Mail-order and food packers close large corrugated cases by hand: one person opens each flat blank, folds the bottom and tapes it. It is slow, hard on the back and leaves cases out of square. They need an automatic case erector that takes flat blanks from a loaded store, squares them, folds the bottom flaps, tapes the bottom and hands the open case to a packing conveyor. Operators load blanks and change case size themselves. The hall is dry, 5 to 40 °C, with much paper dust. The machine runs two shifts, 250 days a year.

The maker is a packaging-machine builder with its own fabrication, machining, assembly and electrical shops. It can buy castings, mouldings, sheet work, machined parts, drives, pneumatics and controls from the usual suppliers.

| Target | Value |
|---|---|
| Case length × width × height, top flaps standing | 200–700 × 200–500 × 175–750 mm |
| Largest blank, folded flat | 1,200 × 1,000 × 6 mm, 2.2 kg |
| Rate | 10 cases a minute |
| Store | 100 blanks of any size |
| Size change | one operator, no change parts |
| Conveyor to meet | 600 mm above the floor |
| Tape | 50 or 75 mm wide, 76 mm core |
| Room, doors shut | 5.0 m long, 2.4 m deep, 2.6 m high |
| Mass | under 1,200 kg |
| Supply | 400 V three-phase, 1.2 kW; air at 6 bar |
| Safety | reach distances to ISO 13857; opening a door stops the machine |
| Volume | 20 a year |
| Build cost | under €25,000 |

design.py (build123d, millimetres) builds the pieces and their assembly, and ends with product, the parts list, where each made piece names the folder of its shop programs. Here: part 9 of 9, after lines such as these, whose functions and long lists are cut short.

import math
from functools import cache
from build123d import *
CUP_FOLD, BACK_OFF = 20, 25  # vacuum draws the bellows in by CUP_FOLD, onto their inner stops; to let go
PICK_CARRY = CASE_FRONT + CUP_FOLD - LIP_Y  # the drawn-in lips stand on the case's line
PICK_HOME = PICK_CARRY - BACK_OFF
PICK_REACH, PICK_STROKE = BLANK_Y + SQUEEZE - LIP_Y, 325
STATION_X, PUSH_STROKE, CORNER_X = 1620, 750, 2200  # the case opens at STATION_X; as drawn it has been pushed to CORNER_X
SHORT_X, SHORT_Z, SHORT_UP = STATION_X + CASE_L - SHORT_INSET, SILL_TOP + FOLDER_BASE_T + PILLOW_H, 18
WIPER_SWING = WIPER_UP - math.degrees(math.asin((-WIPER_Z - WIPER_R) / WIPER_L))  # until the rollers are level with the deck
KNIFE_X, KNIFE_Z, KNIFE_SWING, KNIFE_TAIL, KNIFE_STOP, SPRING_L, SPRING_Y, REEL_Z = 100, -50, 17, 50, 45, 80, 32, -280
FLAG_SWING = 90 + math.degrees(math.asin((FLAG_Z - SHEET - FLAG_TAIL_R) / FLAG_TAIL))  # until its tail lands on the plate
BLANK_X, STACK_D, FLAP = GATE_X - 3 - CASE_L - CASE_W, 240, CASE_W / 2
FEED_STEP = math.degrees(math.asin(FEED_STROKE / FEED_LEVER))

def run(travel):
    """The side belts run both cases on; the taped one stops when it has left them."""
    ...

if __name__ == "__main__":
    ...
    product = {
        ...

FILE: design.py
        "show": [
            # The folded case is pushed into the belts while the cups take the next blank
            {"move": {**run(170), "push": STATION_X + PUSH_STROKE - CORNER_X, "pick": PICK_REACH, "carry stop": BACK_OFF, "leading flap": -SHORT_UP}, "seconds": 0.5},
            {"move": {**run(295), "push": 45, "pick": 50, "stack feed": FEED_STEP}, "seconds": 0.35},
            # It lifts the flag, and swings the tape head's rollers and blade down
            {"move": {**run(440), "push": -100, "pick": PICK_CARRY, "case flag": FLAG_SWING}, "seconds": 0.4},
            {"move": {**run(525), "push": -185, "tape arms": -WIPER_SWING, "tape blade": -KNIFE_SWING}, "seconds": 0.25},
            # The blank is carried to the station and opened, while the blade cuts the tape and the rear roller wipes it on
            {"move": {**run(640), "push": -300}, "seconds": 0.35},
            {"move": {**run(1060), "push": STATION_X - CORNER_X, "traverse": STATION_X - BLANK_X, "open": -60, "front flap": -90, "rear flap": -90,
                      "front tape roller": -1270, "rear tape roller": 1270, "tape roll": 230}, "seconds": 1.15},
            {"move": {**run(1160), "open": -90, "case flag": 0, "tape blade": 0}, "seconds": 0.3},
            {"move": {"open": 0, "tape arms": 0}, "seconds": 0.7},
            # The short flaps are folded, the long flaps come in under them, and the short folders leave between the long flaps' edges
            {"move": {"trailing flap": 90, "leading flap": 90 - SHORT_UP}, "seconds": 0.3},
            {"move": {"front flap": -75, "rear flap": -75}, "seconds": 0.15},
            {"move": {"trailing flap": 0, "leading flap": -SHORT_UP}, "seconds": 0.3},
            {"move": {"front flap": 0, "rear flap": 0}, "seconds": 0.45},
            # Only now does the pick head let go, and back off from the case
            {"move": {"carry stop": 0, "pick": PICK_HOME}, "seconds": 0.15},
            {"move": {"traverse": 0, "push": -200}, "seconds": 1.05},
            {"move": {"pick": 0, "push": -100}, "seconds": 0.3},
        ],
    }
